**Kick-off: bag palletizing robot arm**

Feed, seed and cement packers still stack sacks by hand at the end of the line, and they can't staff the work. We will build them a bag palletizing robot arm, complete with its gripper: 400 a year.

**Work.** It lifts 140 kg at the tool face, gripper included, at a reach of 2,850 mm. Sacks weigh 25 kg, measure 400 x 600 mm and arrive end to end on a conveyor with 50 mm rollers at 85 mm pitch. The rate is 900 sacks an hour, with pallets beside the conveyor, about a quarter turn away. It must stack from a pallet deck at 150 mm up to 2,000 mm above the floor, with sacks out to 2,100 mm from the robot's upright axis. The load stays level, but operators want to tilt it 8° fore and aft. Position must repeat within ±1 mm. No sack may fall if power or air fails.

**Site.** Dusty halls at 0 to 45 °C, two shifts. It stands on a concrete floor, on no more than 1,100 x 1,100 mm. Customers place it with their own truck, so everything together stays under 2,200 kg. Supply is 400 V three-phase, 3 kW on average, and air at 6 bar. The controller has its own cabinet, outside this project.

**Interfaces and standards.** The tool face follows ISO 9409-1-125-6-M10, so that customers can fit other grippers. ISO 10218-1 applies.

**Cost.** Aim for €38,000 to make, without the cabinet.

**Means.** We are a medium-sized machine builder with our own assembly hall, turning and milling. Suppliers within reach do moulding, forging, sheet work, extrusion, gear cutting, all common kinds of casting, welding, heat treatment and coating. Drives, bearings and pneumatics come from catalogues.

## Design

**What 900 sacks an hour asks for**

I plan a cycle of about 7.1 s: 5.9 s of moves and two grips of 0.6 s. One sack per cycle gives 507 an hour, two give 1,014, so the gripper takes two. Suction suits dusty, porous sacks badly. I choose forks that swing in between the rollers: four combs of five 16 mm tines at 85 mm pitch, in two units 595 mm apart, which is seven pitches. Aluminium rails and plates hold the gripper to about 89 kg, so with 50 kg of sacks it uses 139 of the 140 kg.

The tines lie 870 mm below the wrist's pitch axis. At the top of a stack that axis is 2,870 mm up. With the arm on the floor its shoulder would be at 720 mm, and even a straight line of 2,609 mm from shoulder to wrist would reach only 1,718 mm out. A 1,700 mm pedestal puts the shoulder at 2,420 mm and solves this.

**Keeping weight off the elbow**

The links are 1,150 mm and 1,550 mm, with the shoulder 240 mm ahead of the turning axis. Beyond the elbow I expect about 161 kg of arm, plus the 140 kg. With the lower arm level, J2 carries 301 × 9.81 × 1.15 = 3,400 N m; lower arm and link bring it to an estimated 4,150. J3 carries 140 × 9.81 × 1.55 = 2,130 N m of load and about 2,730 in all.

A J3 drive at the elbow is the simple layout. Its motor and reducer weigh 102 kg and would add 102 × 9.81 × 1.15 = 1,150 N m to J2, past the 4,400 N m of the reducer I want. So both drives sit on the shoulder line, and J3 works the forearm through a 350 mm crank and a rear link. J2 then needs no balancer.

The price is link force. With the arms 28° apart, J3's peak of 11,000 N m pulls 11,000 / (0.35 × sin 28°) = 67 kN. The rear link is bowed by 83 mm, so it bends as well: about 125 MPa in a 100 mm deep iron section with 16 mm flanges. This pull would also tilt J2's main bearing, so a journal in the lower arm's hub runs inside the crank's hub and ties the two together.

Levelling rods would keep the load plumb without a motor, but they can't tilt it. A servo wrist can, by 10° each way over the forearm's whole range.

**Five drives from two motor types**

Cost decides here: J1, J2 and J3 have one type of motor, 5 kW (30 N m, 80 peak), and J4 and J5 another, 1.8 kW (8 N m, 22 peak). All reducers are bought cycloidal units with preloaded main bearings, which also serves repeatability.

- J1: 152:1 through a 22:78 gear pair and a hollow reducer, rated 3,400 N m and 8,000 at peak. A 95° swing in 1.2 s needs 4.7 rad/s²; with some 1,100 kg m² at 2.2 m radius that is 5,200 N m. At full reach it must swing more slowly.
- J2 and J3: 171:1. J3's 135°/s needs 3,850 rpm of the motor's 4,000.
- J4: 137:1, rated 780 N m. Stopping 140 kg at 5 m/s², 0.6 m below the axis, takes 420.
- J5: 51:1, rated 325 N m. A quarter turn of the loaded gripper takes about 80.

**Two shafts through the forearm**

Wrist motors at the wrist would add 20 kg at the end of the arm, so they stand behind the elbow. J4 drives a 48 x 44 mm tube and J5 a 19 x 16 mm tube inside it. The inner tube in one span would whirl near 1,300 rpm, and it turns at 3,570. Half way it therefore runs in the outer tube, which runs in a steady bearing held by the forearm. I estimate 5,300 rpm for the pair. Splines slide 4 mm each way; warming by 45 °C moves aluminium against steel by only 0.7 mm, and the rest takes up length scatter.

The motors are 130 mm square and stand 135 mm apart. Two gears across that gap would run at 16 m/s; an idler brings it to 8.4.

**Iron, aluminium and plate**

At 400 a year, patterns for sand casting pay and permanent tools for pieces over a metre long don't. Base, turret, lower arm, crank, link and elbow housing are ductile iron, because they are stiff and heavily bolted. The lower arm is a cored box with 12 mm walls. Its fork and hub are cast in, which saves welding and stress relief.

The forearm is cast A356 with 10 mm walls. In iron its tube alone would weigh some 22 kg more and take about 250 N m of J2, all that is left. Wrist body and pitch housing follow it. Each shoulder motor sits on a separate cover, so the reducer seats are bored from outside.

The pedestal is two folded 10 mm shells welded between flame-cut plates, with eight gussets. Filling it with concrete would stiffen it but add about 1.6 t. Hollow, it also houses the cable loop. I take 38 kN m of overturning at the floor: 13 from J2 and J3 together, 2 from the arm's weight and 9.6 × 2.42 = 23 from J2's push at the shoulder. With the robot's weight on them, the most loaded of the eight M20 anchors then sees about 16 kN, for which each customer's concrete has yet to be checked.

**Cables that turn with the arm**

The harness rises through a 98 mm bore on J1's axis. Below it a free loop hangs in the column, and about 1.3 m from there up to the turret's clamp takes up the half turn. It continues inside the lower arm, clamped on both sides of J1, J2 and the elbow. The tool line runs through the forearm, kept off the shafts by two guard tubes, and loops round the wrist to a rotary union.

The gripper's valves have two solenoids each and stay put without current; check valves keep the air in. Trapped air leaks, and a torn hose loses it at once, so each fork cylinder has an end lock that catches its rod at the shut end; the opening air frees it, or a hand. Half a sack and half the press's push, 123 + 242 N at the tines' tips, press on the rod with 365 × 197 / 74 = 970 N, and the lock holds 1,870. I allow 0.3 kg for each lock, 1.2 kg in all; that leaves the gripper less than 1 kg, so it must be weighed with them.

I let J1 turn a full circle, so that pallets can stand on any side; its stop then can't be a fixed block. A slide is pushed aside by the turret and meets a buffer 2° past each half turn. J2, J3 and the angle between the arms have buffers too.

**Building and greasing it**

Base, reducer and turret go together first and are bolted to the pedestal. Lower arm and crank are joined on a bench and slung between the turret's cheeks. The forearm is built with its shafts and motors and pinned into the fork, then come the link, the wrist on its splines, the gripper and last the harness. Grease ports are reached from outside; lip seals and covers keep dust out.

**Check against the brief**

- 140 kg: met at rest by J2's brake, 45 × 171 = 7,700 N m against 4,150. The reducer's rated 4,400 is too near that estimate to count as met before the parts are weighed. Heat over a working cycle: to be tested.
- Reach: 2,849 mm with the arms limited to 141°, met to the nearest 10 mm.
- Stacking range: met; 2,370 mm at the lowest layer, 2,810 at the highest. The forearm's dip limit keeps the gripper's middle about 1,300 mm away from the axis at the lowest layer. The forks open over sacks already laid, so new ones drop from above them; how far has to be worked out.
- 900 sacks an hour: planned at 1,014, to be tested with J2 kept to 14 A, and J2 and J3 together to 13,000 N m.
- Tilt of 8°: met, 10°.
- Conveyor: the tines pass between the rollers, but the side guides' 30 mm fingers have 2.5 mm each side, of which the robot may take 1. Whether the rest covers rollers, guides and yaw must be worked out, or the fingers narrowed. The open forks reach about 490 mm either side of the middle and their tips swing about 70 mm below the sacks; the conveyor's frame must leave them that room, which the customers have yet to confirm.
- ±1 mm, 3 kW, dust, temperature and two-shift life: to be tested. Supply: met, 400 V at the amplifier, and 1,870 N against 970 from a fork cylinder at 6 bar.
- Holding sacks without power or air: not met on trapped air alone; met at rest by the locks, with 1,870 N against 970. A braked stop from full speed: to be tested.
- Floor: met, 960 of 1,100 mm square. Mass: met, about 1,954 of 2,200 kg. The truck's lifting brackets for the turret's pads aren't in the model yet.
- Tool face: met, six M10 on a 125 mm circle round an 80 mm recess. ISO 10218-1: not met by J1's stop; the rest to be tested.
- €38,000: not costed; quotes are due before release. Shared motor types, sand castings and the plate pedestal serve it.

Some margins are thinner than my estimates are sure. Both main bearings' tilt and the lower arm's stress, also in fatigue, must be worked out before release, or the peaks lowered. J3's peak tilts J2's main bearing with an estimated 8,600 of 8,800 N m. J2 and J3 peaking the same way would put 22,000 N m on a J1 bearing made for 20,000, so the controller limits their sum to 13,000. The weight on the shoulder line, some 740 kg, adds 740 × 9.81 × 0.24 = 1,700. With the lower arm upright, J2's peak of 11,000 also pushes the shoulder with about 11,000 / 1.15 = 9,600 N, 0.49 m above that bearing; this adds 4,700 and makes 19,400 in all. The brakes can pass up to 2 × 7,700 = 15,400 N m without the controller, so a braked stop must be worked out too. With all three main axes at their peak, the lower arm's front wall bears an estimated 300 MPa where it arches over the crank. The other castings' iron, EN-GJS-500-7, yields at 320 and may bear only 320 / 1.5 = 213 MPa. The lower arm is therefore cast in EN-GJS-600-10, which yields at 470 in walls of up to 30 mm and may bear 470 / 1.5 = 313. J2's motor wires bear about 14 A in the bundle and may see 15 in a working cycle, so their heat must be tested. Until then the controller keeps J2's rms current over a cycle to 14 A, which may slow the cycle; below 900 sacks an hour, J2 needs thicker wires. With the lower arm level the load takes 4,150 / 171 × 18 / 30 = 14.6 A even at rest, so the controller has J2's brake hold it there between moves. The buffers catch a slow overrun or a released brake, not a crash at full speed. ISO 10218-1 asks J1's stop to take one: ½ × 1,100 × 2.44² = 3,270 J at 140°/s, and at full reach, with up to 1,100 × (2.85 / 2.2)² = 1,850 kg m², 5,500 J. It needs shock absorbers for that, and a slide, a base and a bolted dog under the turret worked out for their force.

The model that follows doesn't have this stronger stop yet; it is due before the robot's release.

design.py (build123d, millimetres) builds the pieces and their assembly, and ends with product, the parts list, where each made piece names the folder of its shop programs. Its other words: bodies: what moves as one, the first standing still; joins: how the copies of a body hold; joints: a tree, each at 0 in the pose drawn; stops: copies that meet at the end of a range; loops: pins that close a linkage; couples: gears, screws, belts and cables; followers: pushed along until they touch; order: each copy with the way it comes from, and how far; show: about six seconds of the product at work; stands: false if it is held, hung or bolted down; mounted: what a wall, door or bench holds; carries: the load of its use; yearly: how many are made in a year; spec: the ratings, loads, sizes and flows of such a product; drives: what moves each axis; tools: tool points with their payload; harnesses: wires and cables with their ends, holds and runs, cut to length; tolerances: datums, sizes and fits that matter, by piece. Part 1 of 6:

FILE: design.py
"""Five-axis bag palletizing robot, 140 kg at 2,850 mm, on its pedestal and with a double fork gripper."""
import math
from dataclasses import dataclass, replace
from functools import cache

from build123d import *

# Each link has a frame of its own: x forward, y to the robot's left, z up.

# ---------------------------------------------------------------- axes
PEDESTAL_H = 1700
SHOULDER_X, SHOULDER_Z = 240, 720
ARM_L, CRANK_L = 1150, 350
FORE_L, FORE_Y, FORE_Z = 1550, 130, 190
FLANGE_DROP = 210
ARM_LEAN, FORE_DIP, GRIPPER_YAW = 18.5, 54.5, 12
J2_BACK, J2_FORWARD, J3_UP, J3_DOWN, J4_TILT = 55, 100, 12, 100, 10
FOLDED, SPREAD = 28, 141  # the least and the greatest angle between lower arm and forearm

# ---------------------------------------------------------------- shop practice
DRAFT = 1.2
SLIP, BIG_SLIP, TIGHT, SNUG = 0.04, 0.12, 0.04, 0.01  # off a pilot, off a large one, onto a ground press seat, onto a ball bearing's seat (k5)
TOOTH_PLAY, SPLINE_PLAY = 0.08, 0.05  # off a tooth's thickness
PITCH = {4: 0.7, 5: 0.8, 6: 1, 8: 1.25, 10: 1.5, 12: 1.75, 16: 2, 20: 2.5}
CLEAR = {4: 4.5, 5: 5.5, 6: 6.6, 8: 9, 10: 11, 12: 13.5, 16: 17.5, 20: 24}
CORD, GROOVE_W, GROOVE_H = 3, 4.15, 2.35  # ISO 3601 static O-ring groove
NUT_PITCH, NUT_H, LOCK_NUT_H, WASHER_T = 1.5, 8, 9, 2  # DIN 70852 and DIN 981 slotted nuts; ISO 7089 M10

# ---------------------------------------------------------------- pedestal
COLUMN_W, COLUMN_T, COLUMN_R = 660, 10, 20
TOP_W, TOP_T = 690, 39
FOOT_W, FOOT_T, ANCHOR_AT = 960, 30, (425, 290)
GUSSET_W, GUSSET_H, GUSSET_T, GUSSET_AT = 135, 380, 15, 170
COLUMN_H = PEDESTAL_H - TOP_T - FOOT_T
PLATE_CHAMFER = 1.5  # takes the burnt edge off the flame-cut plates
EDGE_BREAK = 0.3  # brushed off the cut edges of pieces that are too long for the tumbler
LOOP_LEG = (-165, -135)  # where J1's cable loop goes down into the column; it comes back up along the axis

# ---------------------------------------------------------------- base and waist
BASE_L, BASE_W, BASE_FOOT, BASE_H = 620, 610, 45, 170
BASE_ROOM_D, BASE_ROOF, BASE_SEAT = 520, 138, 175
BOX_X, BOX_W, BOX_H, BOX_MID, COLLAR_Z = -400, 350, 195, 100, 192
PANEL_W, PANEL_H, PANEL_T, BOX_DEPTH = 334, 168, 6, 115
WAIST_Z, WAIST_FLANGE_D, WAIST_FLANGE_T, WAIST_D = 270, 444, 35, 384
WAIST_SPIGOT, WAIST_CARRIER_D, WAIST_PILOT_D = 15, 330, 164
TUBE_D, TUBE_BORE, TUBE_SEAT_D, TUBE_SEAT_Z = 110, 98, 130, 159
WAIST_BORE, TUBE_GROOVE = TUBE_D + 0.3, 45
J1_MODULE, J1_PINION_Z, J1_GEAR_Z, J1_GEAR_AT, J1_GEAR_W = 3, 22, 78, 295, 24
J1_MOTOR_BEARING, J1_MOTOR_Z = 222, 437
J1_CENTRES = J1_MODULE * (J1_PINION_Z + J1_GEAR_Z) / 2
# J1's stop is a slide in a trough behind the axis: the dog pushes it aside until it meets a buffer, 2 degrees past each half turn.
STOP_X, STOP_W, STOP_L, STOP_TRAVEL, STOP_PLAY = -282, 72, 60, 71, 0.3
STOP_FLOOR, STOP_TOP, STOP_FRONT, STOP_BACK, KEEPER_X = 178, 232, -228, -348, -302
WAIST_RATIO, SHOULDER_RATIO, PITCH_RATIO, FLANGE_RATIO = 43, 171, 83, 51

# ---------------------------------------------------------------- turret and shoulder
RIM_R, TUB_R, TUB_WALL, TUB_TOP = 268, 250, 18, 443
GEAR_ROOF, DECK_Z, CHIN_Z = 329, 347, 480
RING_D, CHEEK_IN, CHEEK_OUT, CHEEK_TOP = 410, 130, 203, 933
CASE_D, CASE_FLANGE_D, CASE_SEAT = 330, 384, 176
CARRIER_D, HUB_Y, HUB_PILOT_D, HUB_GROOVES = 280, 85, 100, {"Inner": 188, "Outer": 244}
COVER_IN, COVER_OUT, MOTOR_Y = 206, 232, 240
RING_FACE = COVER_IN - 0.5
BUFFER_D, BUFFER_H, LARGE_D, LARGE_H = 50, 30, 70, 45  # a large buffer takes 250 J and 38 kN at 30 percent of its height
J2_OVERRUN, J3_OVERRUN, ELBOW_OVERRUN = 2, 6, 1  # an axis meets its buffer this many degrees past its range
J2_BUFFER_AT, J2_BUFFER_TILT, J2_BUFFER_PITCH = (331, 0, 469), 25, 78
BACK_BUFFER_AT, J3_BUFFER_AT, DOWN_BUFFER_AT = (42, -54, 605), (70, 34, 546), (225, 50, 550)  # lower arm back, forearm up, forearm down

# ---------------------------------------------------------------- lower arm, crank and link
ARM_SIDE = [(0, 0, 170), (-1024, 450, 1200), (0, ARM_L, 86), (-1010, 590, -1000), (150, 340, 182), (-60, 226, -55)]
ARM_FLARE = [(0, 0, 168), (80, 470, 60), (-258, 430, -250)]
ARM_FRONT = [(122, -200), (122, 340, 400), (102, 510, 300), (147, 935, 100), (147, 1300)]
ARM_WALL, ARM_HUB_IN, FORK_Z, FORK_GAP = 12, -30, 930, 123
ARCH_X, ARCH_Y, ARCH_Z, ARCH_R = 150, 30, 72, 50  # the front wall thickens toward the hub, and arches over the crank
FORK_WINDOW = (-14, 86, -70, 40, 30)  # for the harness; the fork's floor round it carries J1's twist into the box
EAR_IN, EAR_OUT, ELBOW_CAP_D = 100, 150, 160
# Each ear holds an opposed pair of taper rollers between its shoulder and its cap, so that their thrust doesn't spread the fork.
ELBOW_BEARING, ELBOW_SEAL, EAR_SEAT = (80, 110, 20), (85, 100, 9), 38
# A journal in the lower arm's hub runs in the crank's hub, under the rear link, and keeps the link's pull from tilting J2's main bearing.
HUB_BEARING, HUB_BEARING_Y, HUB_SOCKET_D, HUB_SEAT = (55, 100, 31), 22, 95, 14
CRANK_HUB_R, CRANK_EYE_R, CRANK_EYE_Y, CRANK_PARTING, CRANK_FLANK = 140, 56, (-9, 29), 25, 9.3
LINK_Y, LINK_W, LINK_EYE_D, LINK_BOW, LINK_DEPTH = 57, 50, 98, 83, 100
LINK_BEARING, LINK_SEAL, LINK_SEAT = (50, 72, 15), (65, 80, 8), 39
# With the arms 28 degrees apart the link pulls 27 kN at J3's rated torque and 67 kN at its peak, which tilts each pin with 1,950 N m.
# The pin's collar stays shut up to 2,050 N m under its M20 bolt's 180 kN, and its pressed spigot takes the shear.
SOCKET_D, SOCKET_DEPTH, PIN_BOLT_L = 40, 15, 65

# ---------------------------------------------------------------- elbow and forearm
CASE_X, MOTOR_PLATE_T, FORE_START, FORE_END = -135, 20, 72, 1316  # forearm 1,244 long, for the router's table
ELBOW_ROWS = [(CASE_X, -85, 225, 45), (-95, -85, 225, 47), (-55, -78, 225, 58), (-15, -42, 225, 74), (20, 5, 225, 85), (56, 36, 224, 89)]
ELBOW_R, FORE_FLANGE_D, FORE_PILOT_D = 95, 204, 150
LUG_IN, LUG_OUT, TAIL_Y, TAIL_R, TAIL_WEB = 45, 96, (85, 120), 54, 106
TAIL_BOSS = TAIL_Y[0] + CRANK_EYE_Y[1] - CRANK_EYE_Y[0]
# An idler bridges the distance between the two motors, so that the teeth run at 8.4 m/s.
J4_MODULE, J4_PINION_Z, J4_IDLER_Z, J4_WHEEL_Z, J4_WHEEL_X, J4_WHEEL_W = 2, 26, 33, 43, -99, 18
IDLER_CENTRES = J4_MODULE * (J4_IDLER_Z + J4_WHEEL_Z) / 2
J4_CENTRES = IDLER_CENTRES + J4_MODULE * (J4_PINION_Z + J4_IDLER_Z) / 2
MOTOR_X = CASE_X - MOTOR_PLATE_T
FORE_WALL = 10
FORE_PADS = [(315, 66, 48, 32), (455, 66, 48, 32), (995, 66, 48, 32), (1245, 78, 0, 28)]  # for accessories: x, face, z, diameter
HUMP_ROWS = [(990, 22, 56), (1060, 30, 82), (1130, 35, 108), (1200, 36, 126), (1250, 36, 133), (1282, 34, 133)]
OUTLET_X, OUTLET_Z, GLAND_L = 1288, 110, 24
# Half way, J5's shaft runs in J4's tube, and the tube in a steady that is fixed to the forearm. They turn at 3,570 and 1,870 rpm, and would whirl at 5,300.
TUBE_SHAFT, INNER_SHAFT = (48, 44), (19, 16)
INNER_START, INNER_TIP = -96, 120  # where J5's long shaft begins, and how far from the wrist's axis it ends
SHAFT_MIDDLE = (INNER_START + FORE_L - INNER_TIP) / 2
STEADY_BEARING, STEADY_D, STEADY_SEAT = (50, 65, 7), 84, 16
# Both slide in splines, with this much room each way for the lengths' scatter and for the forearm's growth when warm.
SPLINE_MODULE, BIG_SPLINE, SMALL_SPLINE, SPLINE_GRIP, FLOAT = 1, 35, 17, 20, 4
STUB_BEARING, SMALL_BEARING, SPINDLE_BEARING = (40, 62, 12), (15, 35, 11), (15, 32, 9)
PILOT_BEARING, MIDDLE_BEARING, STUB_SEAL, INNER_SEAL, PINION_SEAL = (15, 28, 7), (20, 32, 7), (45, 58, 7), (20, 28, 6), (20, 30, 7)
GEAR_BOSS_X, REAR_BEARING_X, GEAR_FLOOR_X, BULKHEAD_X, STUB_SEAL_X, ABUTMENT_D = -76, -70, -68, -50, -47, 50
SHAFT_GUARD, GUARD_BORE, GUARD_BOSS_X, GUARD_SEAT, MOUTH_DEPTH = (65, 62), 65.2, -26, 14, 28  # keeps the tool line off the shafts

# ---------------------------------------------------------------- wrist
CARTRIDGE_X, NECK_X, CARTRIDGE_PILOTS = FORE_END - FORE_L, -200, (90, 80)
NECK_D, DRUM_D, DRUM_BORE, DRUM_Y, ROUND_COVER_D = 100, 196, 150, (-48, 50), 180
ROOT_W, ROOT_FLARE = 94, [(96, -160), (96, -112, 100), (150, -65)]  # the neck flares into the drum, between two flats: width, and half section
PITCH_FACE, PITCH_BACK, PITCH_FOOT, PITCH_COVER_T, PITCH_GASKET_T = 92, 185, 130, 8, 1
CARTRIDGE_GROOVE, J4_GROOVE, J5_GROOVE = -NECK_X - 17, 119, 108
MITRE_MODULE, SMALL_MITRE, BIG_MITRE = 2.5, 18, 28
SMALL_BORE, BIG_BORE, SMALL_FRONT, BIG_FRONT, MITRE_WASHER_T = 15, 42, 18.5, 38, 3
SMALL_BACK, BIG_BACK = 35, 64  # mounting distances
MITRE_SHIM = 2  # 1 to 3 in steps of 0.1: picked for each gear at assembly, J4's pair first, for 0.1 of backlash
SMALL_SEAT, BIG_SEAT, J4_INPUT_END = SMALL_BACK + MITRE_SHIM, BIG_BACK + MITRE_SHIM, 84
J5_CASE_D, TOOL_FLANGE_T = 170, 20
ISO_RIM, ISO_CIRCLE, ISO_RECESS = 160, 125, 80  # ISO 9409-1-125-6-M10

# ---------------------------------------------------------------- gripper
POST_H, POST_D = 165, 90
DECK_L, DECK_W, DECK_T = 364, 300, 12
TINES, TINE_PITCH, TINE_D, TINE_DROP, TINE_RISE, TINE_L, TINE_R = 5, 85, 16, 328, 180, 230, 32
# The two units stand seven tine pitches apart: all twenty tines go between the rollers of one conveyor, under two 400 x 600 sacks end to end.
UNIT_X, END_X, END_T = 3.5 * TINE_PITCH, 205, 15
RAIL, RAIL_W, RAIL_L, RAIL_Y = 40, 20, 2 * (UNIT_X + END_X + 15), 110
RAIL_TOP = -POST_H - DECK_T
SWING_Y, SWING_Z, SWING_D, JOURNAL_D = 245, -332, 25, 20
FORK_ARM_X, FORK_ARM_T, LEVER_T, FORK_ARM_W, FORK_ARM_L = 158, 8, 15, 30, 268
BAR_L, BAR_W, BAR_T, BAR_DROPS = 370, 25, 10, (168, 248)
LEVER_L, FORK_STROKE, CYLINDER_L, PRESS_STROKE, PRESS_BODY = 80, 60, 355, 150, 210
FORK_BORE, PIVOT_D, EYE_W, CLEVIS_W = 63, 16, 21, 32
LEVER_RISE = math.sqrt(LEVER_L**2 - (FORK_STROKE / 2) ** 2)
ANCHOR_Y = SWING_Y + FORK_STROKE / 2 - CYLINDER_L
INSIDE_X = END_X - END_T / 2
GUIDE_Y, GUIDE_TOP, GUIDE_H, GUIDE_LEG, GUIDE_T, GUIDE_R = 214, SWING_Z + 12, 180, 36, 4, 5
GUIDE_STEPS = (0, 20, 40)  # the guides are screwed on 420, 380 or 340 apart, to suit the sack
# The guides' fingers reach to 15 above the tines, and go down with them between a conveyor's rollers.
GUIDE_DEPTH, FINGER_L, FINGER_W = GUIDE_TOP - SWING_Z + TINE_DROP - TINE_D / 2 - 15, 50, 30
FLARE, FLARE_L = 25, 34  # their tips are bent outward, and lead a sack in from 450
TINES_AT = [(k - (TINES - 1) / 2) * TINE_PITCH for k in range(TINES)]
PRESS_L, PRESS_W, PRESS_LEG, PRESS_T, PRESS_R = 300, 240, 20, 3, 4


@dataclass(frozen=True)
class Servo:
    """Catalogue sizes of an AC servo motor."""
    square: float
    pilot: float
    circle: float
    bolt: int
    flange: float
    black: float
    red: float
    shaft: float
    shaft_l: float
    key: tuple
    end_tap: int
    sockets: float


MAIN = Servo(174, 114.3, 200, 12, 18, 200, 80, 35, 79, (10, 3.3), 10, 24)
SMALL = Servo(130, 110, 145, 8, 14, 126, 46, 24, 40, (8, 3.3), 8, 16)
SHAFT_SHOULDER = 8


@dataclass(frozen=True)
class Clamp:
    """Sizes of a two-part DIN 3015-1 clamp for cables."""
    bore: float
    length: float
    pitch: float
    height: float

    @property
    def screws(self):
        return [(0, self.pitch / 2), (0, -self.pitch / 2)]


J1_CLAMP, ARM_CLAMP, LEAD_CLAMP = Clamp(38, 71, 52, 58), Clamp(23, 50, 33, 36), Clamp(19, 50, 33, 36)
CLAMP_W, CLAMP_PLATE_T = 30, 3

# ---------------------------------------------------------------- modelling helpers
CUT = Mode.SUBTRACT


def up(z=0, x=0, y=0):
    return Plane((x, y, z), (1, 0, 0), (0, 0, 1))


def down(z=0, x=0, y=0):
    return Plane((x, y, z), (1, 0, 0), (0, 0, -1))


def left(y=0, x=0, z=0):
    return Plane((x, y, z), (1, 0, 0), (0, 1, 0))


def right(y=0, x=0, z=0):
    return Plane((x, y, z), (1, 0, 0), (0, -1, 0))


def ahead(x=0, y=0, z=0):
    return Plane((x, y, z), (0, 1, 0), (1, 0, 0))


def astern(x=0, y=0, z=0):
    return Plane((x, y, z), (0, 1, 0), (-1, 0, 0))


def sides(y=0, x=0, z=0):
    """The planes that look outward on the left and on the right."""
    return [left(y, x, z), right(-y, x, z)]


def polar(r, angle):
    return r * math.cos(math.radians(angle)), r * math.sin(math.radians(angle))


def ring(d, count, start=0):
    return [polar(d / 2, start + 360 * k / count) for k in range(count)]


def four(u, v):
    return [(u, v), (-u, v), (-u, -v), (u, -v)]


def closed(turns):
    """The face inside a chain of corners (one point) and arcs (three points), joined by lines."""
    edges = []
    for this, after in zip(turns, turns[1:] + turns[:1]):
        if len(this) == 3:
            edges.append(Edge.make_three_point_arc(*this))
        if (this[-1] - after[0]).length > 1e-6:
            edges.append(Edge.make_line(this[-1], after[0]))
    face = Face(Wire(edges))
    return face if face.normal_at().Z > 0 else -face


def outline(corners):
    """A polygon of (u, v) or (u, v, corner radius)."""
    points, turns = [Vector(c[0], c[1]) for c in corners], []
    for k, (corner, p) in enumerate(zip(corners, points)):
        if len(corner) == 2:
            turns.append([p])
            continue
        a, b = (points[k - 1] - p).normalized(), (points[(k + 1) % len(points)] - p).normalized()
        half, r = math.acos(a.dot(b)) / 2, corner[2]
        turns.append([p + a * r / math.tan(half), p + (a + b).normalized() * (r / math.sin(half) - r), p + b * r / math.tan(half)])
    return closed(turns)


def oblong(u0, u1, v0, v1, r=0):
    return outline([(u, v, r) if r else (u, v) for u, v in ((u0, v0), (u1, v0), (u1, v1), (u0, v1))])


def disc(d, u=0, v=0):
    return Face(Wire.make_circle(d / 2, up(0, u, v)))


def belt(circles, grow=0):
    """The outline that runs anticlockwise round circles (u, v, r); a negative r is a hollow."""
    circles = [(Vector(u, v), r + grow) for u, v, r in circles]
    normals = [math.atan2((q - p).Y, (q - p).X) - math.acos((r - s) / (q - p).length) for (p, r), (q, s) in zip(circles, circles[1:] + circles[:1])]
    turns = []
    for k, (p, r) in enumerate(circles):
        sweep = (normals[k] - normals[k - 1]) % math.copysign(math.tau, r)
        turns.append([p + Vector(*polar(r, math.degrees(normals[k - 1] + sweep * f))) for f in (0, 0.5, 1)])
    return closed(turns)


def crowned(u0, u1, half, r):
    """A rounded section whose two sides lean in from v = 0 by twice the draft."""
    lean = half * math.tan(math.radians(2 * DRAFT))
    return outline([(u1, 0), (u1 - lean, half, r), (u0 + lean, half, r), (u0, 0), (u0 + lean, -half, r), (u1 - lean, -half, r)])


def slab(sketch, a, b, on=Plane.XY, mode=Mode.ADD, taper=0):
    """Extrudes a sketch from a to b along the plane's normal."""
    return extrude(on.offset(a) * (sketch if b > a else -sketch), amount=abs(b - a), taper=taper, mode=mode)


def across(sketch, y0, y1, mode=Mode.ADD, taper=0):
    """Extrudes a side view (x, z) from y0 to y1."""
    return slab(sketch, -y0, -y1, Plane.XZ, mode, taper)


def rod(d, a, b, on=Plane.XY, mode=Mode.ADD, taper=0):
    return slab(disc(d), a, b, on, mode, taper)


def turned(profile, on=Plane.XY, mode=Mode.ADD):
    """Revolves a half section of (diameter, z) or (diameter, z, corner radius) about the plane's normal."""
    half = outline([(p[0] / 2, *p[1:]) for p in profile])
    return revolve(Plane(on.origin, on.x_dir, -on.y_dir) * half, Axis(on.origin, on.z_dir), mode=mode)


def chamfered(profile, size=0.8):
    """The same half section, drawn anticlockwise, with a lead-in on each outside corner."""
    out = []
    for k, (d, z) in enumerate(profile):
        p = Vector(d / 2, z)
        a, b = (Vector(q[0] / 2, q[1]) - p for q in (profile[k - 1], profile[(k + 1) % len(profile)]))
        c = min(size, a.length * 0.4, b.length * 0.4)
        if d and a.cross(b).Z < 0 and abs(a.dot(b)) < 1e-6 and c > 0.25:
            out += [(2 * q.X, q.Y) for q in (p + a.normalized() * c, p + b.normalized() * c)]
        else:
            out.append((d, z))
    return out


def sleeve(bore, d, a, b):
    return [(bore, a), (d, a), (d, b), (bore, b)]


def seat(d, depth, face, island=0, lead=1):
    """Bores a seat with its lead-in into a face."""
    turned([(island, -depth), (d, -depth), (d, -lead), (d + 2 * lead, 0), (island, 0)], face, CUT)


def clamp_boss(clamp, face, depth):
    """Takes out of a core the boss that a cable clamp is screwed to; the cables run along the face's x."""
    slab(oblong(-CLAMP_W / 2 - 2, CLAMP_W / 2 + 2, -clamp.length / 2 - 2, clamp.length / 2 + 2, 5), -depth, 0, face, CUT)


def brush(part, t):
    """Breaks the cut edges on both faces of a folded sheet."""
    chamfer([e for e in creases(part) if abs(e.length - t) > 0.01], EDGE_BREAK)


def rim_edges(part, way, beyond):
    """The edges that lie wholly beyond a level along a direction."""
    return [e for e in part.edges() if all(Vector(way).dot(e @ t) > beyond for t in (0, 0.5, 1))]


def creases(part, least=30):
    """The edges at which two faces meet at an angle."""
    meeting = {}
    for face in part.faces():
        for edge in face.edges():
            meeting.setdefault(edge, []).append(face)
    return [e for e, f in meeting.items() if len(f) == 2 and f[0].normal_at(e @ 0.5).get_angle(f[1].normal_at(e @ 0.5)) > least]


@dataclass(frozen=True)
class Holes:
    """A pattern of like holes in a face, whose normal looks out of the metal."""
    face: Plane
    spots: list
    d: float
    depth: float
    pitch: float = 0
    blind: bool = False
    bore: tuple = (0, 0)
    sink: float = 0
    reamed: bool = False

    @property
    def drilled(self):
        return self.depth + 3 * self.pitch * self.blind

    @property
    def core(self):
        return round(self.d - self.pitch, 1)

    def places(self, frame=Location(), lift=0):
        """Where the screws' heads bear."""
        return [frame * self.face.location * Pos(u, v, lift - self.bore[1]) for u, v in self.spots]

    def threads(self):
        return [{"male": False, "d": self.d, "pitch": self.pitch, "from": tuple(p.position), "to": tuple((p * Pos(0, 0, -self.depth)).position)}
                for p in self.places()]


def tapped(face, spots, m, depth, blind=True, pitch=0):
    return Holes(face, spots, m, depth, pitch or PITCH[m], blind)


def clear(face, spots, m, depth, sunk=0):
    """Clearance holes, counterbored for ISO 4762 heads if sunk."""
    return Holes(face, spots, CLEAR[m], depth, bore=({6: 11, 8: 15, 10: 18, 12: 20, 16: 26, 20: 40}[m], sunk) if sunk else (0, 0))


def countersunk(face, spots, m, depth):
    """Clearance holes for ISO 10642 heads."""
    return Holes(face, spots, CLEAR[m], depth, sink=2.24 * m)


def deburred(holes):
    """Holes that stay empty and open to the hand, with a countersink of 0.5."""
    return replace(holes, sink=holes.d + 1)


def pin_holes(face, spots, d, depth, blind=True):
    return Holes(face, spots, d, depth, blind=blind, reamed=True)


def zero_mark(face):
    """One of the two dimples that stand side by side when an axis is at zero."""
    return Holes(face, CENTRE, 4, 2.5, blind=True)


def drill(*patterns):
    for h in patterns:
        mouth = [(h.d, -h.bore[1]), (h.bore[0], -h.bore[1]), (h.bore[0], 0)] if h.bore[1] else [(h.d, (h.d - h.sink) / 2),
                (h.sink, 0)] if h.sink else [(h.d, 0)]
        floor = [(0, -h.depth)]
        if h.blind:
            floor = [(0, -h.drilled - 0.3 * h.core)] + ([(h.core, -h.drilled), (h.core, -h.depth)] if h.pitch else [])
        tool = turned([*floor, (h.d, -h.depth), *mouth, (0, 0)], mode=Mode.PRIVATE)
        add([h.face.location * Pos(u, v) * tool for u, v in h.spots], mode=CUT)


def spur(module, teeth, backlash=TOOTH_PLAY, tall=1):
    """Involute teeth of 20 degrees, the first on +x; tall is their addendum in modules."""
    pitch, angle = module * teeth / 2, math.radians(20)
    base, root, tip = pitch * math.cos(angle), pitch - 1.25 * module, pitch + tall * module
    involute = lambda a: math.tan(a) - a
    half = lambda r: math.degrees((math.pi * module / 2 - backlash) / 2 / pitch + involute(angle) - involute(math.acos(min(base / r, 1))))
    start = max(base, root)
    radii, turns = (start, (start + tip) / 2, tip), []
    for k in range(teeth):
        flank = lambda r, way: Vector(*polar(r, 360 * k / teeth + way * half(r)))
        foot = lambda way: [[flank(root, way)]] if base > root else []
        turns += [*foot(-1), [flank(r, -1) for r in radii], [flank(r, 1) for r in radii[::-1]], *foot(1)]
    return closed(turns)


# The splines have a gear's full tooth, since a gear hob cuts them
def spline_d(teeth, hub=False):
    """What a spline's shaft is turned to, or its hub is bored to."""
    return SPLINE_MODULE * (teeth + (-1 if hub else 2))


def spline_hole(teeth):
    return spur(SPLINE_MODULE, teeth, 0, 1.25)


@dataclass(frozen=True)
class Spline:
    """Involute splines from a to b along z."""
    teeth: int
    a: float
    b: float
    hub: bool = False

    def cut(self):
        gaps = spline_hole(self.teeth) if self.hub else disc(spline_d(self.teeth) + 1).cut(spur(SPLINE_MODULE, self.teeth, SPLINE_PLAY))
        slab(gaps, self.a, self.b, mode=CUT)


@dataclass(frozen=True)
class Groove:
    """A groove from z upward, in a shaft or a bore of diameter d."""
    d: float
    root: float
    z: float
    w: float

    def cut(self):
        turned(sleeve(*sorted((self.root, self.d + math.copysign(1, self.d - self.root))), self.z, self.z + self.w), mode=CUT)


@dataclass(frozen=True)
class Circlip:
    """Sizes of a DIN 471 ring for a shaft, or of a DIN 472 ring for a bore."""
    d: float
    t: float
    root: float
    slot: float
    back: float
    lug: float
    gap: float
    eye: float

    def groove(self, z, way):
        """Beside a face at z, on the side that way points to."""
        return Groove(self.d, self.root, min(z, z + way * self.slot), self.slot)


CLIP_15, CLIP_20 = Circlip(15, 1, 14.3, 1.1, 2.2, 3.6, 3.3, 1.7), Circlip(20, 1.2, 19, 1.3, 2.6, 4, 3.6, 2)
CLIP_50, CLIP_55 = Circlip(50, 2, 47, 2.15, 5.1, 6.9, 6.3, 2.5), Circlip(55, 2, 52, 2.15, 5.4, 7.2, 6.6, 2.5)
CLIP_35, CLIP_62 = Circlip(35, 1.5, 37, 1.6, 3.4, 5.4, 6.8, 2.5), Circlip(62, 2, 65, 2.15, 5.5, 7.3, 8.1, 2.5)


@dataclass(frozen=True)
class NutThread:
    """The fine thread of a slotted nut, from the face that the nut clamps to the thread's free end."""
    d: float
    face: float
    end: float

    @property
    def relief(self):
        return Groove(self.d, self.d - 2.3, self.face - 2.65 / 2, 2.65)


@dataclass(frozen=True)
class Keyseat:
    """A DIN 6885 keyseat on the +x side of a shaft along z."""
    d: float
    w: float
    depth: float
    length: float
    z: float

    def place(self, frame):
        return frame * Plane((self.d / 2 - self.depth, 0, self.z), (0, 0, 1), (1, 0, 0)).location

    def cut(self):
        slab(slot(self.length, self.w), 0, self.depth + 1, Plane(self.place(Location())), CUT)


def slot(length, w):
    return belt([((w - length) / 2, 0, w / 2), ((length - w) / 2, 0, w / 2)])


def keyway(bore, key, a, b):
    """A DIN 6885 keyway (width, depth) on the +x side of a bore."""
    slab(oblong(0, bore / 2 + key[1], -key[0] / 2, key[0] / 2), a, b, mode=CUT)


def channel(width, leg, t, r):
    """The section of a sheet bent to a U, its back on v = 0."""
    w = width / 2
    return outline([(-w, leg), (-w, 0, r + t), (w, 0, r + t), (w, leg), (w - t, leg), (w - t, t, r), (t - w, t, r), (t - w, leg)])


def angle(foot, leg, t, r):
    """The section of a sheet bent to an L, its heel at the origin."""
    return outline([(0, leg), (0, 0, r + t), (foot, 0), (foot, t), (t, t, r), (t, leg)])


def plate(sketch, t, *patterns):
    with BuildPart() as p:
        slab(sketch, 0, t)
        drill(*patterns)
    return p.part


def round_piece(profile, *patterns):
    with BuildPart() as p:
        turned(profile)
        drill(*patterns)
    return p.part


CENTRE = [(0, 0)]

# ================================================================ pedestal
BASE_BOLTS = four(270, 215) + four(220, 265)
TOP_TAPS = tapped(up(TOP_T), BASE_BOLTS, 20, TOP_T, blind=False)
BASE_PINS = [(272, 267), (-272, -267)]
TOP_DOWELS = pin_holes(up(TOP_T), BASE_PINS, 16, TOP_T, blind=False)
ANCHOR_HOLES = deburred(clear(up(FOOT_T), four(*ANCHOR_AT) + four(*ANCHOR_AT[::-1]), 20, FOOT_T))


def pedestal_plate(width):
    return oblong(-width / 2, width / 2, -width / 2, width / 2, 30)


def chamfered_plate(sketch, t, *patterns, size=EDGE_BREAK):
    with BuildPart() as p:
        slab(sketch, 0, t)
        chamfer(p.faces().filter_by(Plane.XY).edges(), size)
        drill(*patterns)
    return p.part


def foot_blank():
    return pedestal_plate(FOOT_W).cut(disc(360))  # the hole vents the column


def make_pedestal_foot():
    return chamfered_plate(foot_blank(), FOOT_T, ANCHOR_HOLES, size=PLATE_CHAMFER)


def top_blank():
    return pedestal_plate(TOP_W).cut(belt([(0, 0, 90), (*LOOP_LEG, 80)]))  # J1's cable loop hangs through the hole


def make_pedestal_top():
    # No machine takes the welded column, so the plate is faced and tapped first, and stitch-welded while bolted to a flat table
    return chamfered_plate(top_blank(), TOP_T, TOP_TAPS, TOP_DOWELS, size=PLATE_CHAMFER)


def make_pedestal_shell():
    return plate(channel(COLUMN_W, COLUMN_W / 2, COLUMN_T, COLUMN_R), COLUMN_H)


def gusset_blank():
    return outline([(15, 0), (GUSSET_W, 0), (GUSSET_W, 30), (30, GUSSET_H), (0, GUSSET_H), (0, 15)])


def make_pedestal_gusset():
    return chamfered_plate(gusset_blank(), GUSSET_T)


# ================================================================ base
# The castings' small inside corners are drawn sharp, where the pattern maker runs a fillet
PANEL_OPENING, PANEL_SCREWS = (-145, 145, -62, 62, 15), four(157, 74) + [(0, 74), (0, -74)]
BASE_FOOT_HOLES = clear(up(BASE_FOOT), BASE_BOLTS, 20, BASE_FOOT, sunk=2)
BASE_CARRIER_HOLES = clear(down(BASE_ROOF - 3), ring(270, 12, 15), 16, BASE_SEAT - BASE_ROOF + 3)
BASE_TUBE_TAPS = tapped(up(TUBE_SEAT_Z), ring(147, 4, 45), 6, TUBE_SEAT_Z - BASE_ROOF, blind=False)
BASE_PANEL_TAPS = tapped(astern(BOX_X, 0, BOX_MID), PANEL_SCREWS, 6, 15)
BASE_EARTH_TAP = tapped(astern(BOX_X + BOX_DEPTH, 95, 147), CENTRE, 6, 12)
BASE_CLAMP_TAPS = tapped(Plane((-198, 0, BASE_ROOF - 8), (*polar(1, -78), 0), (0, 0, -1)), J1_CLAMP.screws, 6, 12)
BASE_DOWELS = pin_holes(down(), [(x, -y) for x, y in BASE_PINS], 16, BASE_FOOT, blind=False)
# Pairs of holes outside the turret's rim take the stop blocks of a cell that needs less than J1's full turn
BASE_STOP_TAPS = deburred(tapped(up(BASE_H), [polar(285, 45 * (k - 2.5) + a) for k in range(6) for a in (-5, 5)], 16, 24))
TROUGH_END = STOP_TRAVEL + STOP_L / 2 + LARGE_H
BASE_BUFFER_TAPS = [tapped(face, CENTRE, 10, 27, blind=False) for face in sides(-TROUGH_END, STOP_X, STOP_FLOOR + STOP_W / 2)]
BASE_KEEPER_TAPS = tapped(up(STOP_TOP), [(STOP_BACK + 15, y) for y in (-84, -48, 48, 84)], 10, 22)
J1_ZERO_AT = [polar(231, 142)]  # at J1's zero a 10 mm pin drops through the turret into the base
BASE_ZERO = deburred(pin_holes(up(COLLAR_Z), J1_ZERO_AT, 10, 15))


def trough():
    """The stop slide's way; at its ends the cutter runs out sideways, so that the buffers lie flat and have room to bulge."""
    w, wide, neck = STOP_W / 2, STOP_W / 2 + 9, TROUGH_END - LARGE_H + 8
    half = [(w, neck - 9), (wide, neck, 10), (wide, TROUGH_END, 10), (-wide, TROUGH_END, 10), (-wide, neck, 10), (-w, neck - 9)]
    return Pos(STOP_X, 0) * outline(half + [(-c[0], -c[1], *c[2:]) for c in half])


@cache
def base_skin():
    x, y = BASE_L / 2, BASE_W / 2
    with BuildPart() as body:
        slab(oblong(3 - x, x - 3, 3 - y, y - 3), 0, BASE_H, taper=2)
        for u, v in four(x, y):
            rod(310, BASE_H, 0, up(0, u, v), CUT, taper=3)
        fillet([e for e in creases(body.part) if 1 < e.center().Z < BASE_H - 1], 20)
        fillet(rim_edges(body.part, (0, 0, 1), BASE_H - 1), 12)
    with BuildPart() as box:
        slab(oblong(BOX_X + 1, -255, -BOX_W / 2, BOX_W / 2, 14), 0, BOX_H, taper=DRAFT)
        fillet(rim_edges(box.part, (0, 0, 1), BOX_H - 1), 8)
    with BuildPart() as p:
        slab(oblong(-x, x, -y, y, 40), 0, BASE_FOOT, taper=DRAFT)
        fillet(rim_edges(p.part, (0, 0, 1), BASE_FOOT - 1), 2)
        add([body.part, box.part])
        slab(oblong(-PANEL_W / 2, PANEL_W / 2, -PANEL_H / 2, PANEL_H / 2, 8), 0, 20, ahead(BOX_X, 0, BOX_MID))
        turned([(0, BASE_H - 5), (360, BASE_H - 5), (340, BASE_SEAT), (0, BASE_SEAT)])
        turned([(400, BASE_H - 5), (530, BASE_H - 5), (490, COLLAR_Z, 12), (410, COLLAR_Z, 4)])  # collar round the reducer
        slab(oblong(STOP_BACK - 5, STOP_FRONT + 5, -BOX_W / 2 - 2, BOX_W / 2 + 2, 16), 0, STOP_TOP, taper=DRAFT)
    return p.part


@cache
def base_room():
    with BuildPart() as p:
        turned([(0, -30), (BASE_ROOM_D, -30), (BASE_ROOM_D, BASE_ROOF, 30), (316, BASE_ROOF), (310, BASE_ROOF - 3), (230, BASE_ROOF - 3),
                (224, BASE_ROOF), (0, BASE_ROOF)])
        slab(oblong(*PANEL_OPENING), -30, BOX_DEPTH, ahead(BOX_X, 0, BOX_MID))
        slab(oblong(-110, 110, -60, 30, 15), 100, 200, ahead(BOX_X, 0, BOX_MID))
        slab(oblong(-55, 55, -30, 75, 12), BASE_ROOM_D / 2 + 14, BASE_L / 2 + 20, ahead())  # notch in the front wall, blind to keep the dust out
        clamp_boss(J1_CLAMP, BASE_CLAMP_TAPS.face, 12)
    return p.part


def make_base():
    with BuildPart() as p:
        add(base_skin())
        add(base_room(), mode=CUT)
        seat(WAIST_PILOT_D, BASE_SEAT - TUBE_SEAT_Z, up(BASE_SEAT))
        seat(TUBE_SEAT_D, 30, up(TUBE_SEAT_Z))
        slab(trough(), STOP_FLOOR, STOP_TOP, mode=CUT)
        drill(BASE_FOOT_HOLES, BASE_CARRIER_HOLES, BASE_TUBE_TAPS, BASE_PANEL_TAPS, BASE_EARTH_TAP, BASE_DOWELS, BASE_STOP_TAPS, BASE_ZERO,
              BASE_CLAMP_TAPS, *BASE_BUFFER_TAPS, BASE_KEEPER_TAPS)
    return p.part


# ================================================================ turret
J1_MOTOR_AT = polar(J1_CENTRES, J1_MOTOR_BEARING)
RING_BOLTS = [polar(180, middle + 25 * k) for middle in (90, 270) for k in range(-3, 4)]
TURRET_SIDE = [(-290, 290, 10), (228, 300, 20), (205, 490, 165), (416, 542, -35), (SHOULDER_X, SHOULDER_Z, RING_D / 2 + 7),
               (-175, TUB_TOP + 140, -140), (-290, TUB_TOP - 10, 10)]
TURRET_PADS = [(10, 362, 70, 104, 252, [(0, 26), (0, -26)]), (148, 368, 86, 44, 246, [(22, 0), (-22, 0)]), (268, 428, 76, 96, 235, four(19, 27))]  # x, z, width, height, face, holes
CABLE_WINDOW = (115, 478)
CLAMP_BRACKET_AT, CLAMP_BRACKET_SCREWS = Rot(0, 0, 145) * Pos(J1_CLAMP.height / 2, 0, DECK_Z + 10), [(58, 20), (58, -20)]
TURRET_BRACKET_TAPS = tapped(Plane(CLAMP_BRACKET_AT), CLAMP_BRACKET_SCREWS, 8, 17)
TURRET_LEAD_TAPS = [tapped(Plane((CABLE_WINDOW[0] + 5, way * 108, CABLE_WINDOW[1] - 18), (0, way, 0), (0, 0, 1)), LEAD_CLAMP.screws, 6, 13) for way in (-1, 1)]
TURRET_WAIST_TAPS = tapped(down(WAIST_Z), ring(416, 16, 11.25), 12, 25)
TURRET_DRAINS = [Holes(up(DECK_Z), [polar(231, a) for a in (155, 168)], 9, DECK_Z - WAIST_Z), Holes(up(DECK_Z), [(238, 80), (238, -80)], 9, DECK_Z - WAIST_Z)]  # they also hold it on the table
TURRET_PORTS = tapped(up(DECK_Z), ring(330, 2, 90), 10, DECK_Z - GEAR_ROOF, blind=False, pitch=1)  # J1's grease goes in, and the air comes out
TRAY_SCREWS = [(RIM_R - 18, y) for y in (-18, 18)]
TURRET_TRAY_TAPS = tapped(down(WAIST_Z), TRAY_SCREWS, 12, 17)
TURRET_ZEROS = [pin_holes(up(DECK_Z), J1_ZERO_AT, 10, DECK_Z - WAIST_Z, blind=False), zero_mark(up(CHEEK_TOP - 2.8, SHOULDER_X, -CHEEK_IN - 8))]
CASE_SCREWS = ring(360, 2)  # hold and clock a shoulder reducer while its cover is off
TURRET_CASE_TAPS = [tapped(face, CASE_SCREWS, 10, 20) for face in sides(CASE_SEAT, SHOULDER_X, SHOULDER_Z)]
TURRET_MOTOR_TAPS = tapped(up(J1_MOTOR_Z, *J1_MOTOR_AT), ring(MAIN.circle, 4), 12, 20)
TURRET_RING_TAPS = [tapped(face, RING_BOLTS, 12, CASE_SEAT - CHEEK_IN, blind=False) for face in sides(CASE_SEAT, SHOULDER_X, SHOULDER_Z)]
TURRET_PAD_TAPS = [deburred(tapped(face, spots, 12, 18)) for x, z, _, _, y, spots in TURRET_PADS[::2] for face in sides(y, x, z)]
CLAMP_SEATS = [(-12, 575, CHEEK_OUT, 14, CENTRE), *[(x, z, y, 41, spots) for x, z, _, _, y, spots in TURRET_PADS[1:2]]]  # x, z, face, wall, holes
TURRET_CLAMP_TAPS = [deburred(tapped(face, spots, 8, wall, blind=False)) for x, z, y, wall, spots in CLAMP_SEATS for face in sides(y, x, z)]
TURRET_TABLE_HOLES = [Holes(face, CENTRE, 9, 41) for x, z, _, _, y, spots in TURRET_PADS[2:]
                      for face in sides(y, x + spots[-1][0], z + spots[-1][1])]  # one hole of each front pad goes on through, and holds it on the table
TURRET_CHEEK_TAPS = [deburred(tapped(face, CENTRE, 8, 16)) for face in sides(CHEEK_OUT, 45, 560)]
TURRET_BUFFER_TAPS = [tapped(face, CENTRE, 10, 22) for face in (Plane(Pos(J3_BUFFER_AT)), ahead(*DOWN_BUFFER_AT))]
J2_BUFFER_SEAT = Plane(Pos(J2_BUFFER_AT) * Rot(0, J2_BUFFER_TILT, 0))
TURRET_LARGE_TAPS = [tapped(J2_BUFFER_SEAT, [(0, k * J2_BUFFER_PITCH) for k in (-1, 0, 1)], 10, 22), tapped(Plane(Pos(BACK_BUFFER_AT)), CENTRE, 10, 22)]


def turret_front(less=0):
    half = [(TUB_R + 12 - less, 200), (TUB_R + 12 - less, 300), (CHEEK_OUT - less, 500, 100), (CHEEK_OUT - less, 1000)]
    return outline(half + [(-c[0], *c[1:]) for c in half[::-1]])


def motor_flange(servo, grow=0):
    """A motor's square flange with its corners cut off."""
    a = servo.square / 2 + grow
    b = (servo.circle / 2 + 1.2 * servo.bolt + grow) * math.sqrt(2) - a
    return outline([(a, -b), (a, b), (b, a), (-b, a), (-a, b), (-a, -b), (-b, -a), (b, -a)])


@cache
def turret_skin():
    with BuildPart() as p:
        for way in (1, -1):
            across(belt(TURRET_SIDE), 0, way * 280, taper=DRAFT)
        slab(turret_front(), -320, 500, ahead(), Mode.INTERSECT)
        slab(belt([(0, 0, TUB_R), (520, -190, 20), (520, 190, 20)]), 200, 1000, mode=Mode.INTERSECT)
        fillet([e for e in creases(p.part) if e.center().X > 0 and e.center().Z > 300], 6)
        turned([(0, WAIST_Z), (2 * RIM_R, WAIST_Z), (2 * RIM_R, 298, 8), (2 * TUB_R - 20, 308), (0, 308)])
        for face in sides(0, SHOULDER_X, SHOULDER_Z):
            rod(RING_D + 1, CHEEK_OUT - 5, RING_FACE, face, taper=4)
        for way in (1, -1):  # pads on which it lies on the table
            across(oblong(SHOULDER_X - 50, SHOULDER_X + 50, 900, CHEEK_TOP, 6), 0, way * 165, taper=DRAFT)
        for x, z, w, h, y, _ in TURRET_PADS:  # pads for the forklift brackets
            for face in sides(0, x, z):
                slab(oblong(-w / 2 - 3, w / 2 + 3, -h / 2 - 3, h / 2 + 3, 14), CHEEK_OUT - 5, y, face, taper=5)
    return p.part


@cache
def turret_room():
    with BuildPart() as pocket:  # in the chin and the cheeks
        across(outline([(0, DECK_Z), (255, DECK_Z, 20), (322, 415, 20), (326, 448, 10), (270, 448), (270, 505, 15), (130, 535, 40), (0, 650)]), -205, 205)
        slab(turret_front(30), -10, 400, ahead(), Mode.INTERSECT)
    with BuildPart() as p:
        turned([(0, DECK_Z), (2 * (TUB_R - TUB_WALL), DECK_Z, 8), (2 * (TUB_R - TUB_WALL), 960), (0, 960)])
        slab(turret_front(13), -300, 22, ahead(), Mode.INTERSECT)
        across(outline([(0, 400), (285, 400), (290, CHIN_Z, 8), (480, CHIN_Z), (480, 960), (0, 960)]), -CHEEK_IN, CHEEK_IN)
        add(pocket.part)
        for way in (1, -1):
            across(oblong(-155, -85, 358, 402, 8), way * 160, way * 260)
            across(oblong(-30, 50, 330, 420, 8), way * 214, way * 260, CUT)
            across(oblong(CABLE_WINDOW[0] - 28, CABLE_WINDOW[0] + 28, CABLE_WINDOW[1] - 20, CABLE_WINDOW[1] + 20, 14), way * 100, way * 260)
        motor = up(0, *J1_MOTOR_AT)
        rod(156, DECK_Z - 5, 410, motor, CUT)
        x, y, z = J3_BUFFER_AT
        slab(outline([(y - 26, z - 40), (196, z - 70), (196, z), (y - 26, z)]), x - 26, x + 24, ahead(), CUT)
        x, y, z = BACK_BUFFER_AT
        slab(outline([(y, z - 38), (y, z), (-196, z), (-196, z - 72)]), x - 17, x + 34, ahead(), CUT)
        rod(LARGE_D, z - 33, z, up(0, x, y), CUT)
        x, y, z = DOWN_BUFFER_AT
        slab(outline([(y - 26, z - 30), (CHEEK_IN - 10, z - 70), (196, z - 70), (196, z), (HUB_Y + 5, z), (y + 26, z + 25), (y - 26, z + 25)]),
             x - 50, x, ahead(), CUT)
        slab(oblong(-38, 22, -210, 210), -36, 0, J2_BUFFER_SEAT, CUT)  # the beam under J2's forward buffers
        slab(oblong(-38, 70, -CHEEK_IN, CHEEK_IN), 0, LARGE_H, J2_BUFFER_SEAT)
        slab(oblong(40, 78, -38, 38, 8), -12, 0, TURRET_BRACKET_TAPS.face, CUT)
        for taps in TURRET_LEAD_TAPS:  # shelves behind the cable windows
            slab(oblong(-17, 92, -27, 27, 5), -20, 0, taps.face, CUT)
        slab(motor_flange(MAIN, 8).rotate(Axis.Z, 45), J1_MOTOR_Z - 2, 520, motor)
        slab(oblong(-135, 0, -70, 70).rotate(Axis.Z, 45), J1_MOTOR_Z - 2, 520, motor)
        slab(motor_flange(MAIN).rotate(Axis.Z, 45), 402, J1_MOTOR_Z, motor, CUT)
        for spot in TURRET_DRAINS[0].spots + J1_ZERO_AT:
            rod(18, DECK_Z, 520, up(0, *spot))
    return p.part

def make_turret():
    with BuildPart() as p:
        add(turret_skin())
        add(turret_room(), mode=CUT)
        seat(WAIST_D, WAIST_SPIGOT + 1, down(WAIST_Z))
        rod(WAIST_D - 5, WAIST_Z, GEAR_ROOF, mode=CUT)
        seat(TUBE_SEAT_D, DECK_Z - GEAR_ROOF, down(GEAR_ROOF))
        seat(MAIN.pilot, 8, up(J1_MOTOR_Z, *J1_MOTOR_AT))
        rod(MAIN.pilot - 5, GEAR_ROOF - 5, J1_MOTOR_Z, up(0, *J1_MOTOR_AT), CUT)
        for face in sides(0, SHOULDER_X, SHOULDER_Z):
            rod(CASE_FLANGE_D + 2, CASE_SEAT, COVER_OUT, face, CUT)
            seat(CASE_D, CASE_SEAT - CHEEK_IN + 1, face.offset(CASE_SEAT))
        drill(TURRET_WAIST_TAPS, TURRET_PORTS, *TURRET_DRAINS, *TURRET_CLAMP_TAPS, *TURRET_CHEEK_TAPS, *TURRET_TABLE_HOLES,
              TURRET_TRAY_TAPS, TURRET_MOTOR_TAPS, *TURRET_RING_TAPS, *TURRET_PAD_TAPS, *TURRET_BUFFER_TAPS, *TURRET_LARGE_TAPS,
              *TURRET_CASE_TAPS, *TURRET_ZEROS, TURRET_BRACKET_TAPS, *TURRET_LEAD_TAPS)
    return p.part


# The motor seat is a cover of its own, so that the reducer's seat is bored from outside
COVER_RECESS, COVER_BOSS = 11, COVER_IN + 6
COVER_BOLT_HOLES = clear(up(COVER_OUT), RING_BOLTS, 12, COVER_OUT - COVER_IN, sunk=13)
COVER_MOTOR_TAPS = tapped(up(MOTOR_Y), ring(MAIN.circle, 4, 45), 12, 15)
COVER_JACK_TAPS = deburred(tapped(up(COVER_OUT), [polar(185, middle + 6 * k) for middle in (0, 180) for k in (-1, 0, 1)], 8, COVER_OUT - COVER_IN, blind=False))
COVER_PORTS = tapped(up(MOTOR_Y), ring(236, 2, 70), 10, MOTOR_Y - COVER_BOSS, blind=False, pitch=1)
COVER_SKIN = [(0, COVER_BOSS), (262, COVER_BOSS), (272, COVER_IN + COVER_RECESS), (CASE_D - 7, COVER_IN + COVER_RECESS), (CASE_D - 5, COVER_IN),
              (RING_D + 1, COVER_IN), (RING_D - 1, COVER_OUT, 7), (280, COVER_OUT, 6), (264, MOTOR_Y), (0, MOTOR_Y)]


def make_shoulder_cover():
    with BuildPart() as p:
        turned(COVER_SKIN)
        seat(CASE_D, COVER_RECESS, down(COVER_IN), CASE_D - 10)
        seat(MAIN.pilot, 30, up(MOTOR_Y))
        drill(COVER_BOLT_HOLES, COVER_MOTOR_TAPS, COVER_JACK_TAPS, COVER_PORTS)
    return p.part


# ================================================================ lower arm
HUB_BOLTS = ring(220, 12, 15)
HUB_JACKS, HUB_RELIEF = ring(154, 4), [(132, HUB_Y - 4), (176, HUB_Y - 4), (184, HUB_Y), (124, HUB_Y)]  # jacking holes, which also hold it on the table
ARM_JACK_TAPS = tapped(right(4 - HUB_Y), HUB_JACKS, 12, HUB_Y - 4 + ARM_HUB_IN, blind=False)
ARM_HUB_TAPS = tapped(right(-HUB_Y), HUB_BOLTS, 16, 30)
ARM_CAP_TAPS = [tapped(face, ring(143, 6), 6, 14) for face in sides(EAR_OUT, 0, ARM_L)]
ARM_PADS = [(-25, 995), (65, 995)]
ARM_PAD_TAPS = deburred(tapped(right(-EAR_OUT), ARM_PADS, 8, 14))
ARM_ZERO = zero_mark(right(-ARM_FRONT[0][0], 0, CHEEK_TOP - SHOULDER_Z + 8))
ARM_CLAMP_TAPS = [tapped(Plane(at, (0, 0, 1), (-1, 0, 0)), ARM_CLAMP.screws, 6, 13) for at in ((123, -2, 226), (88, -6, FORK_Z + 20))]
# Two buffers on the lower arm bound the angle between the arms: the crank's flank folds onto one, the elbow's tail spreads onto the other.
FOLD_SEAT = Plane(Rot(0, 90 - FOLDED + ELBOW_OVERRUN, 0) * Pos(-CRANK_L, 11, 0) * Rot(0, -CRANK_FLANK, 0) * down(CRANK_EYE_R + LARGE_H, 85).location)
SPREAD_SEAT = Plane(Pos(0, 0, ARM_L) * Rot(0, 90 - SPREAD - ELBOW_OVERRUN, 0) * Pos(-180, 80, -58.5 - LARGE_H))
ARM_BUFFER_TAPS = [tapped(face, CENTRE, 10, 20) for face in (FOLD_SEAT, SPREAD_SEAT)]


def arm_front(less=0):
    half = [(c[0] - less, *c[1:]) for c in ARM_FRONT]
    return outline(half + [(-c[0], *c[1:]) for c in half[::-1]])


def arm_heel():
    """The lug on the hub that lands on the back buffer"""
    face = BACK_BUFFER_AT[2] + LARGE_H - SHOULDER_Z
    return outline([(-222, face, 4), (-120, face), (-120, 70), (-165, 70), (-222, face + 25, 15)]).rotate(Axis.Z, -J2_BACK - J2_OVERRUN)


def arm_land():
    """The wedge on the front wall that lands flat on the forward buffers"""
    x, _, z = J2_BUFFER_AT
    wedge = outline([(-70, LARGE_H), (38, LARGE_H, 8), (75, LARGE_H + 33), (-70, LARGE_H + 3)]).rotate(Axis.Z, -J2_BUFFER_TILT)
    return (Pos(x - SHOULDER_X, z - SHOULDER_Z) * wedge).rotate(Axis.Z, J2_FORWARD + J2_OVERRUN)


@cache
def arm_skin():
    with BuildPart() as flare:
        across(belt(ARM_FLARE), ARM_HUB_IN + 5, -160, taper=DRAFT)
        slab(arm_front(0.5), -300, 300, ahead(), Mode.INTERSECT)
        fillet([e for e in creases(flare.part) if e.center().Y < -90], 14)
    with BuildPart() as p:
        for way in (1, -1):
            across(belt(ARM_SIDE), 0, way * 160, taper=DRAFT)
        slab(arm_front(), -300, 300, ahead(), Mode.INTERSECT)
        fillet(creases(p.part), 16)
        add(flare.part)
        across(arm_heel(), ARM_HUB_IN + 5, 4 - HUB_Y, taper=DRAFT)
        for way in (1, -1):
            across(arm_land(), 0, way * 106, taper=DRAFT)
        rod(LARGE_D + 4, -20, 0, FOLD_SEAT)
        for shelf in (oblong(140, 220, -70, 80), oblong(-220, -98, 90, 210)):
            across(shelf, -140, 3 - HUB_Y, CUT, taper=5)
        for face in sides(0, 0, ARM_L):
            rod(ELBOW_CAP_D + 2, FORK_GAP, EAR_OUT, face, taper=2)
        for x, z in ARM_PADS:
            rod(24, 140, EAR_OUT, right(0, x, z), taper=10)
        turned([(0, HUB_Y), (CARRIER_D - 8, HUB_Y), (CARRIER_D - 2, HUB_Y - 3), (CASE_D + 14, HUB_Y - 3), (CASE_D + 20, 135), (0, 135)], right(), CUT)
        turned(HUB_RELIEF, right(), CUT)
    return p.part


@cache
def arm_room():
    with BuildPart() as hollow:
        across(belt(ARM_SIDE, -ARM_WALL - 1), -160, 160)
        slab(arm_front(ARM_WALL), -300, 300, ahead(), Mode.INTERSECT)
        fillet(creases(hollow.part), 8)
        across(outline([(-76, 185), (20, 185), (20, 275), (-28, 275, 8)]), -100, ARM_HUB_IN)  # cores the flare
        slab(outline([(ARM_HUB_IN, 100), (200, 100), (200, FORK_Z - ARM_WALL), (-200, FORK_Z - ARM_WALL), (-200, 330), (ARM_HUB_IN, 180)]), -300, 300, ahead(),
             Mode.INTERSECT)
        across(outline([(ARCH_X, 0), (200, 0), (200, 400), (ARCH_X, 160)]), -160, 160, CUT)
        clamp_boss(ARM_CLAMP, ARM_CLAMP_TAPS[0].face, 50)
        slab(oblong(-44, 44, -160, 160), -32, 0, FOLD_SEAT, CUT)  # a beam from wall to wall
    with BuildPart() as fork:
        slab(oblong(-FORK_GAP, FORK_GAP, FORK_Z, ARM_L + 140, 30), -120, 160, ahead())
        for face in sides(0, 0, ARM_L):
            rod(ELBOW_CAP_D, FORK_GAP + 2, EAR_IN, face, CUT, taper=5)
        slab(oblong(*FORK_WINDOW), FORK_Z - 25, FORK_Z + 5)
        slab(oblong(-34, 17, -27, 27, 5), -40, 0, ARM_CLAMP_TAPS[1].face, CUT)  # the clamp's post
        slab(oblong(-38, 38, -37, 60), -75, 0, SPREAD_SEAT, CUT)
        rod(LARGE_D + 8, 0, LARGE_H, SPREAD_SEAT)
    with BuildPart() as p:
        across(outline([(-200, -200), (200, -200), (200, -20), (ARCH_X, -20), (ARCH_X, 110), (70, 190, 80), (-200, 250)]), ARM_HUB_IN, 135)  # room for the crank
        across(belt([(0, 0, 192), (60, -40, 150)]), 18, 135)
        slab(belt([(ARCH_Y, ARCH_Z, ARCH_R), (135, ARCH_Z, ARCH_R)]), ARCH_X - 20, 200, ahead())
        across(oblong(-40, 20, 190, 276, 12), ARM_HUB_IN, HUB_Y)  # lets it fold to 21 degrees
        rod(LARGE_D + 10, 0, LARGE_H, FOLD_SEAT)
        add([hollow.part, fork.part])
    return p.part


def make_lower_arm():
    with BuildPart() as p:
        add(arm_skin())
        add(arm_room(), mode=CUT)
        seat(HUB_PILOT_D, HUB_SEAT, right(-HUB_Y))
        seat(HUB_SOCKET_D, HUB_Y - HUB_SEAT, right(HUB_SEAT - HUB_Y), lead=0.5)
        for face in sides(EAR_OUT, 0, ARM_L):
            seat(ELBOW_BEARING[1], EAR_SEAT, face)
            seat(ELBOW_SEAL[1], EAR_OUT - EAR_SEAT - EAR_IN, face.offset(-EAR_SEAT))
        drill(ARM_HUB_TAPS, ARM_JACK_TAPS, *ARM_CAP_TAPS, ARM_PAD_TAPS, ARM_ZERO, *ARM_CLAMP_TAPS, *ARM_BUFFER_TAPS)
    return p.part


# ================================================================ crank and rear link
CRANK_HUB_TAPS = tapped(left(HUB_Y), HUB_BOLTS, 16, 30)
CRANK_JACK_TAPS = tapped(left(HUB_Y - 4), HUB_JACKS, 12, HUB_Y - 22, blind=False)
CRANK_SOCKET = left(CRANK_EYE_Y[1], -CRANK_L)
CRANK_ZERO = zero_mark(astern(-CRANK_L - CRANK_EYE_R, CRANK_PARTING - 5))


def pin_tap(socket):
    return tapped(socket.offset(-SOCKET_DEPTH), CENTRE, 20, CRANK_EYE_Y[1] - CRANK_EYE_Y[0] - SOCKET_DEPTH, blind=False)


def crank_heel():
    """The lug on the hub that lands on the down buffer"""
    face = DOWN_BUFFER_AT[0] + BUFFER_H - SHOULDER_X
    return outline([(face, -110), (face, -186, 4), (face + 30, -181, 10), (face + 65, -100)]).rotate(Axis.Z, J3_DOWN + J3_OVERRUN)
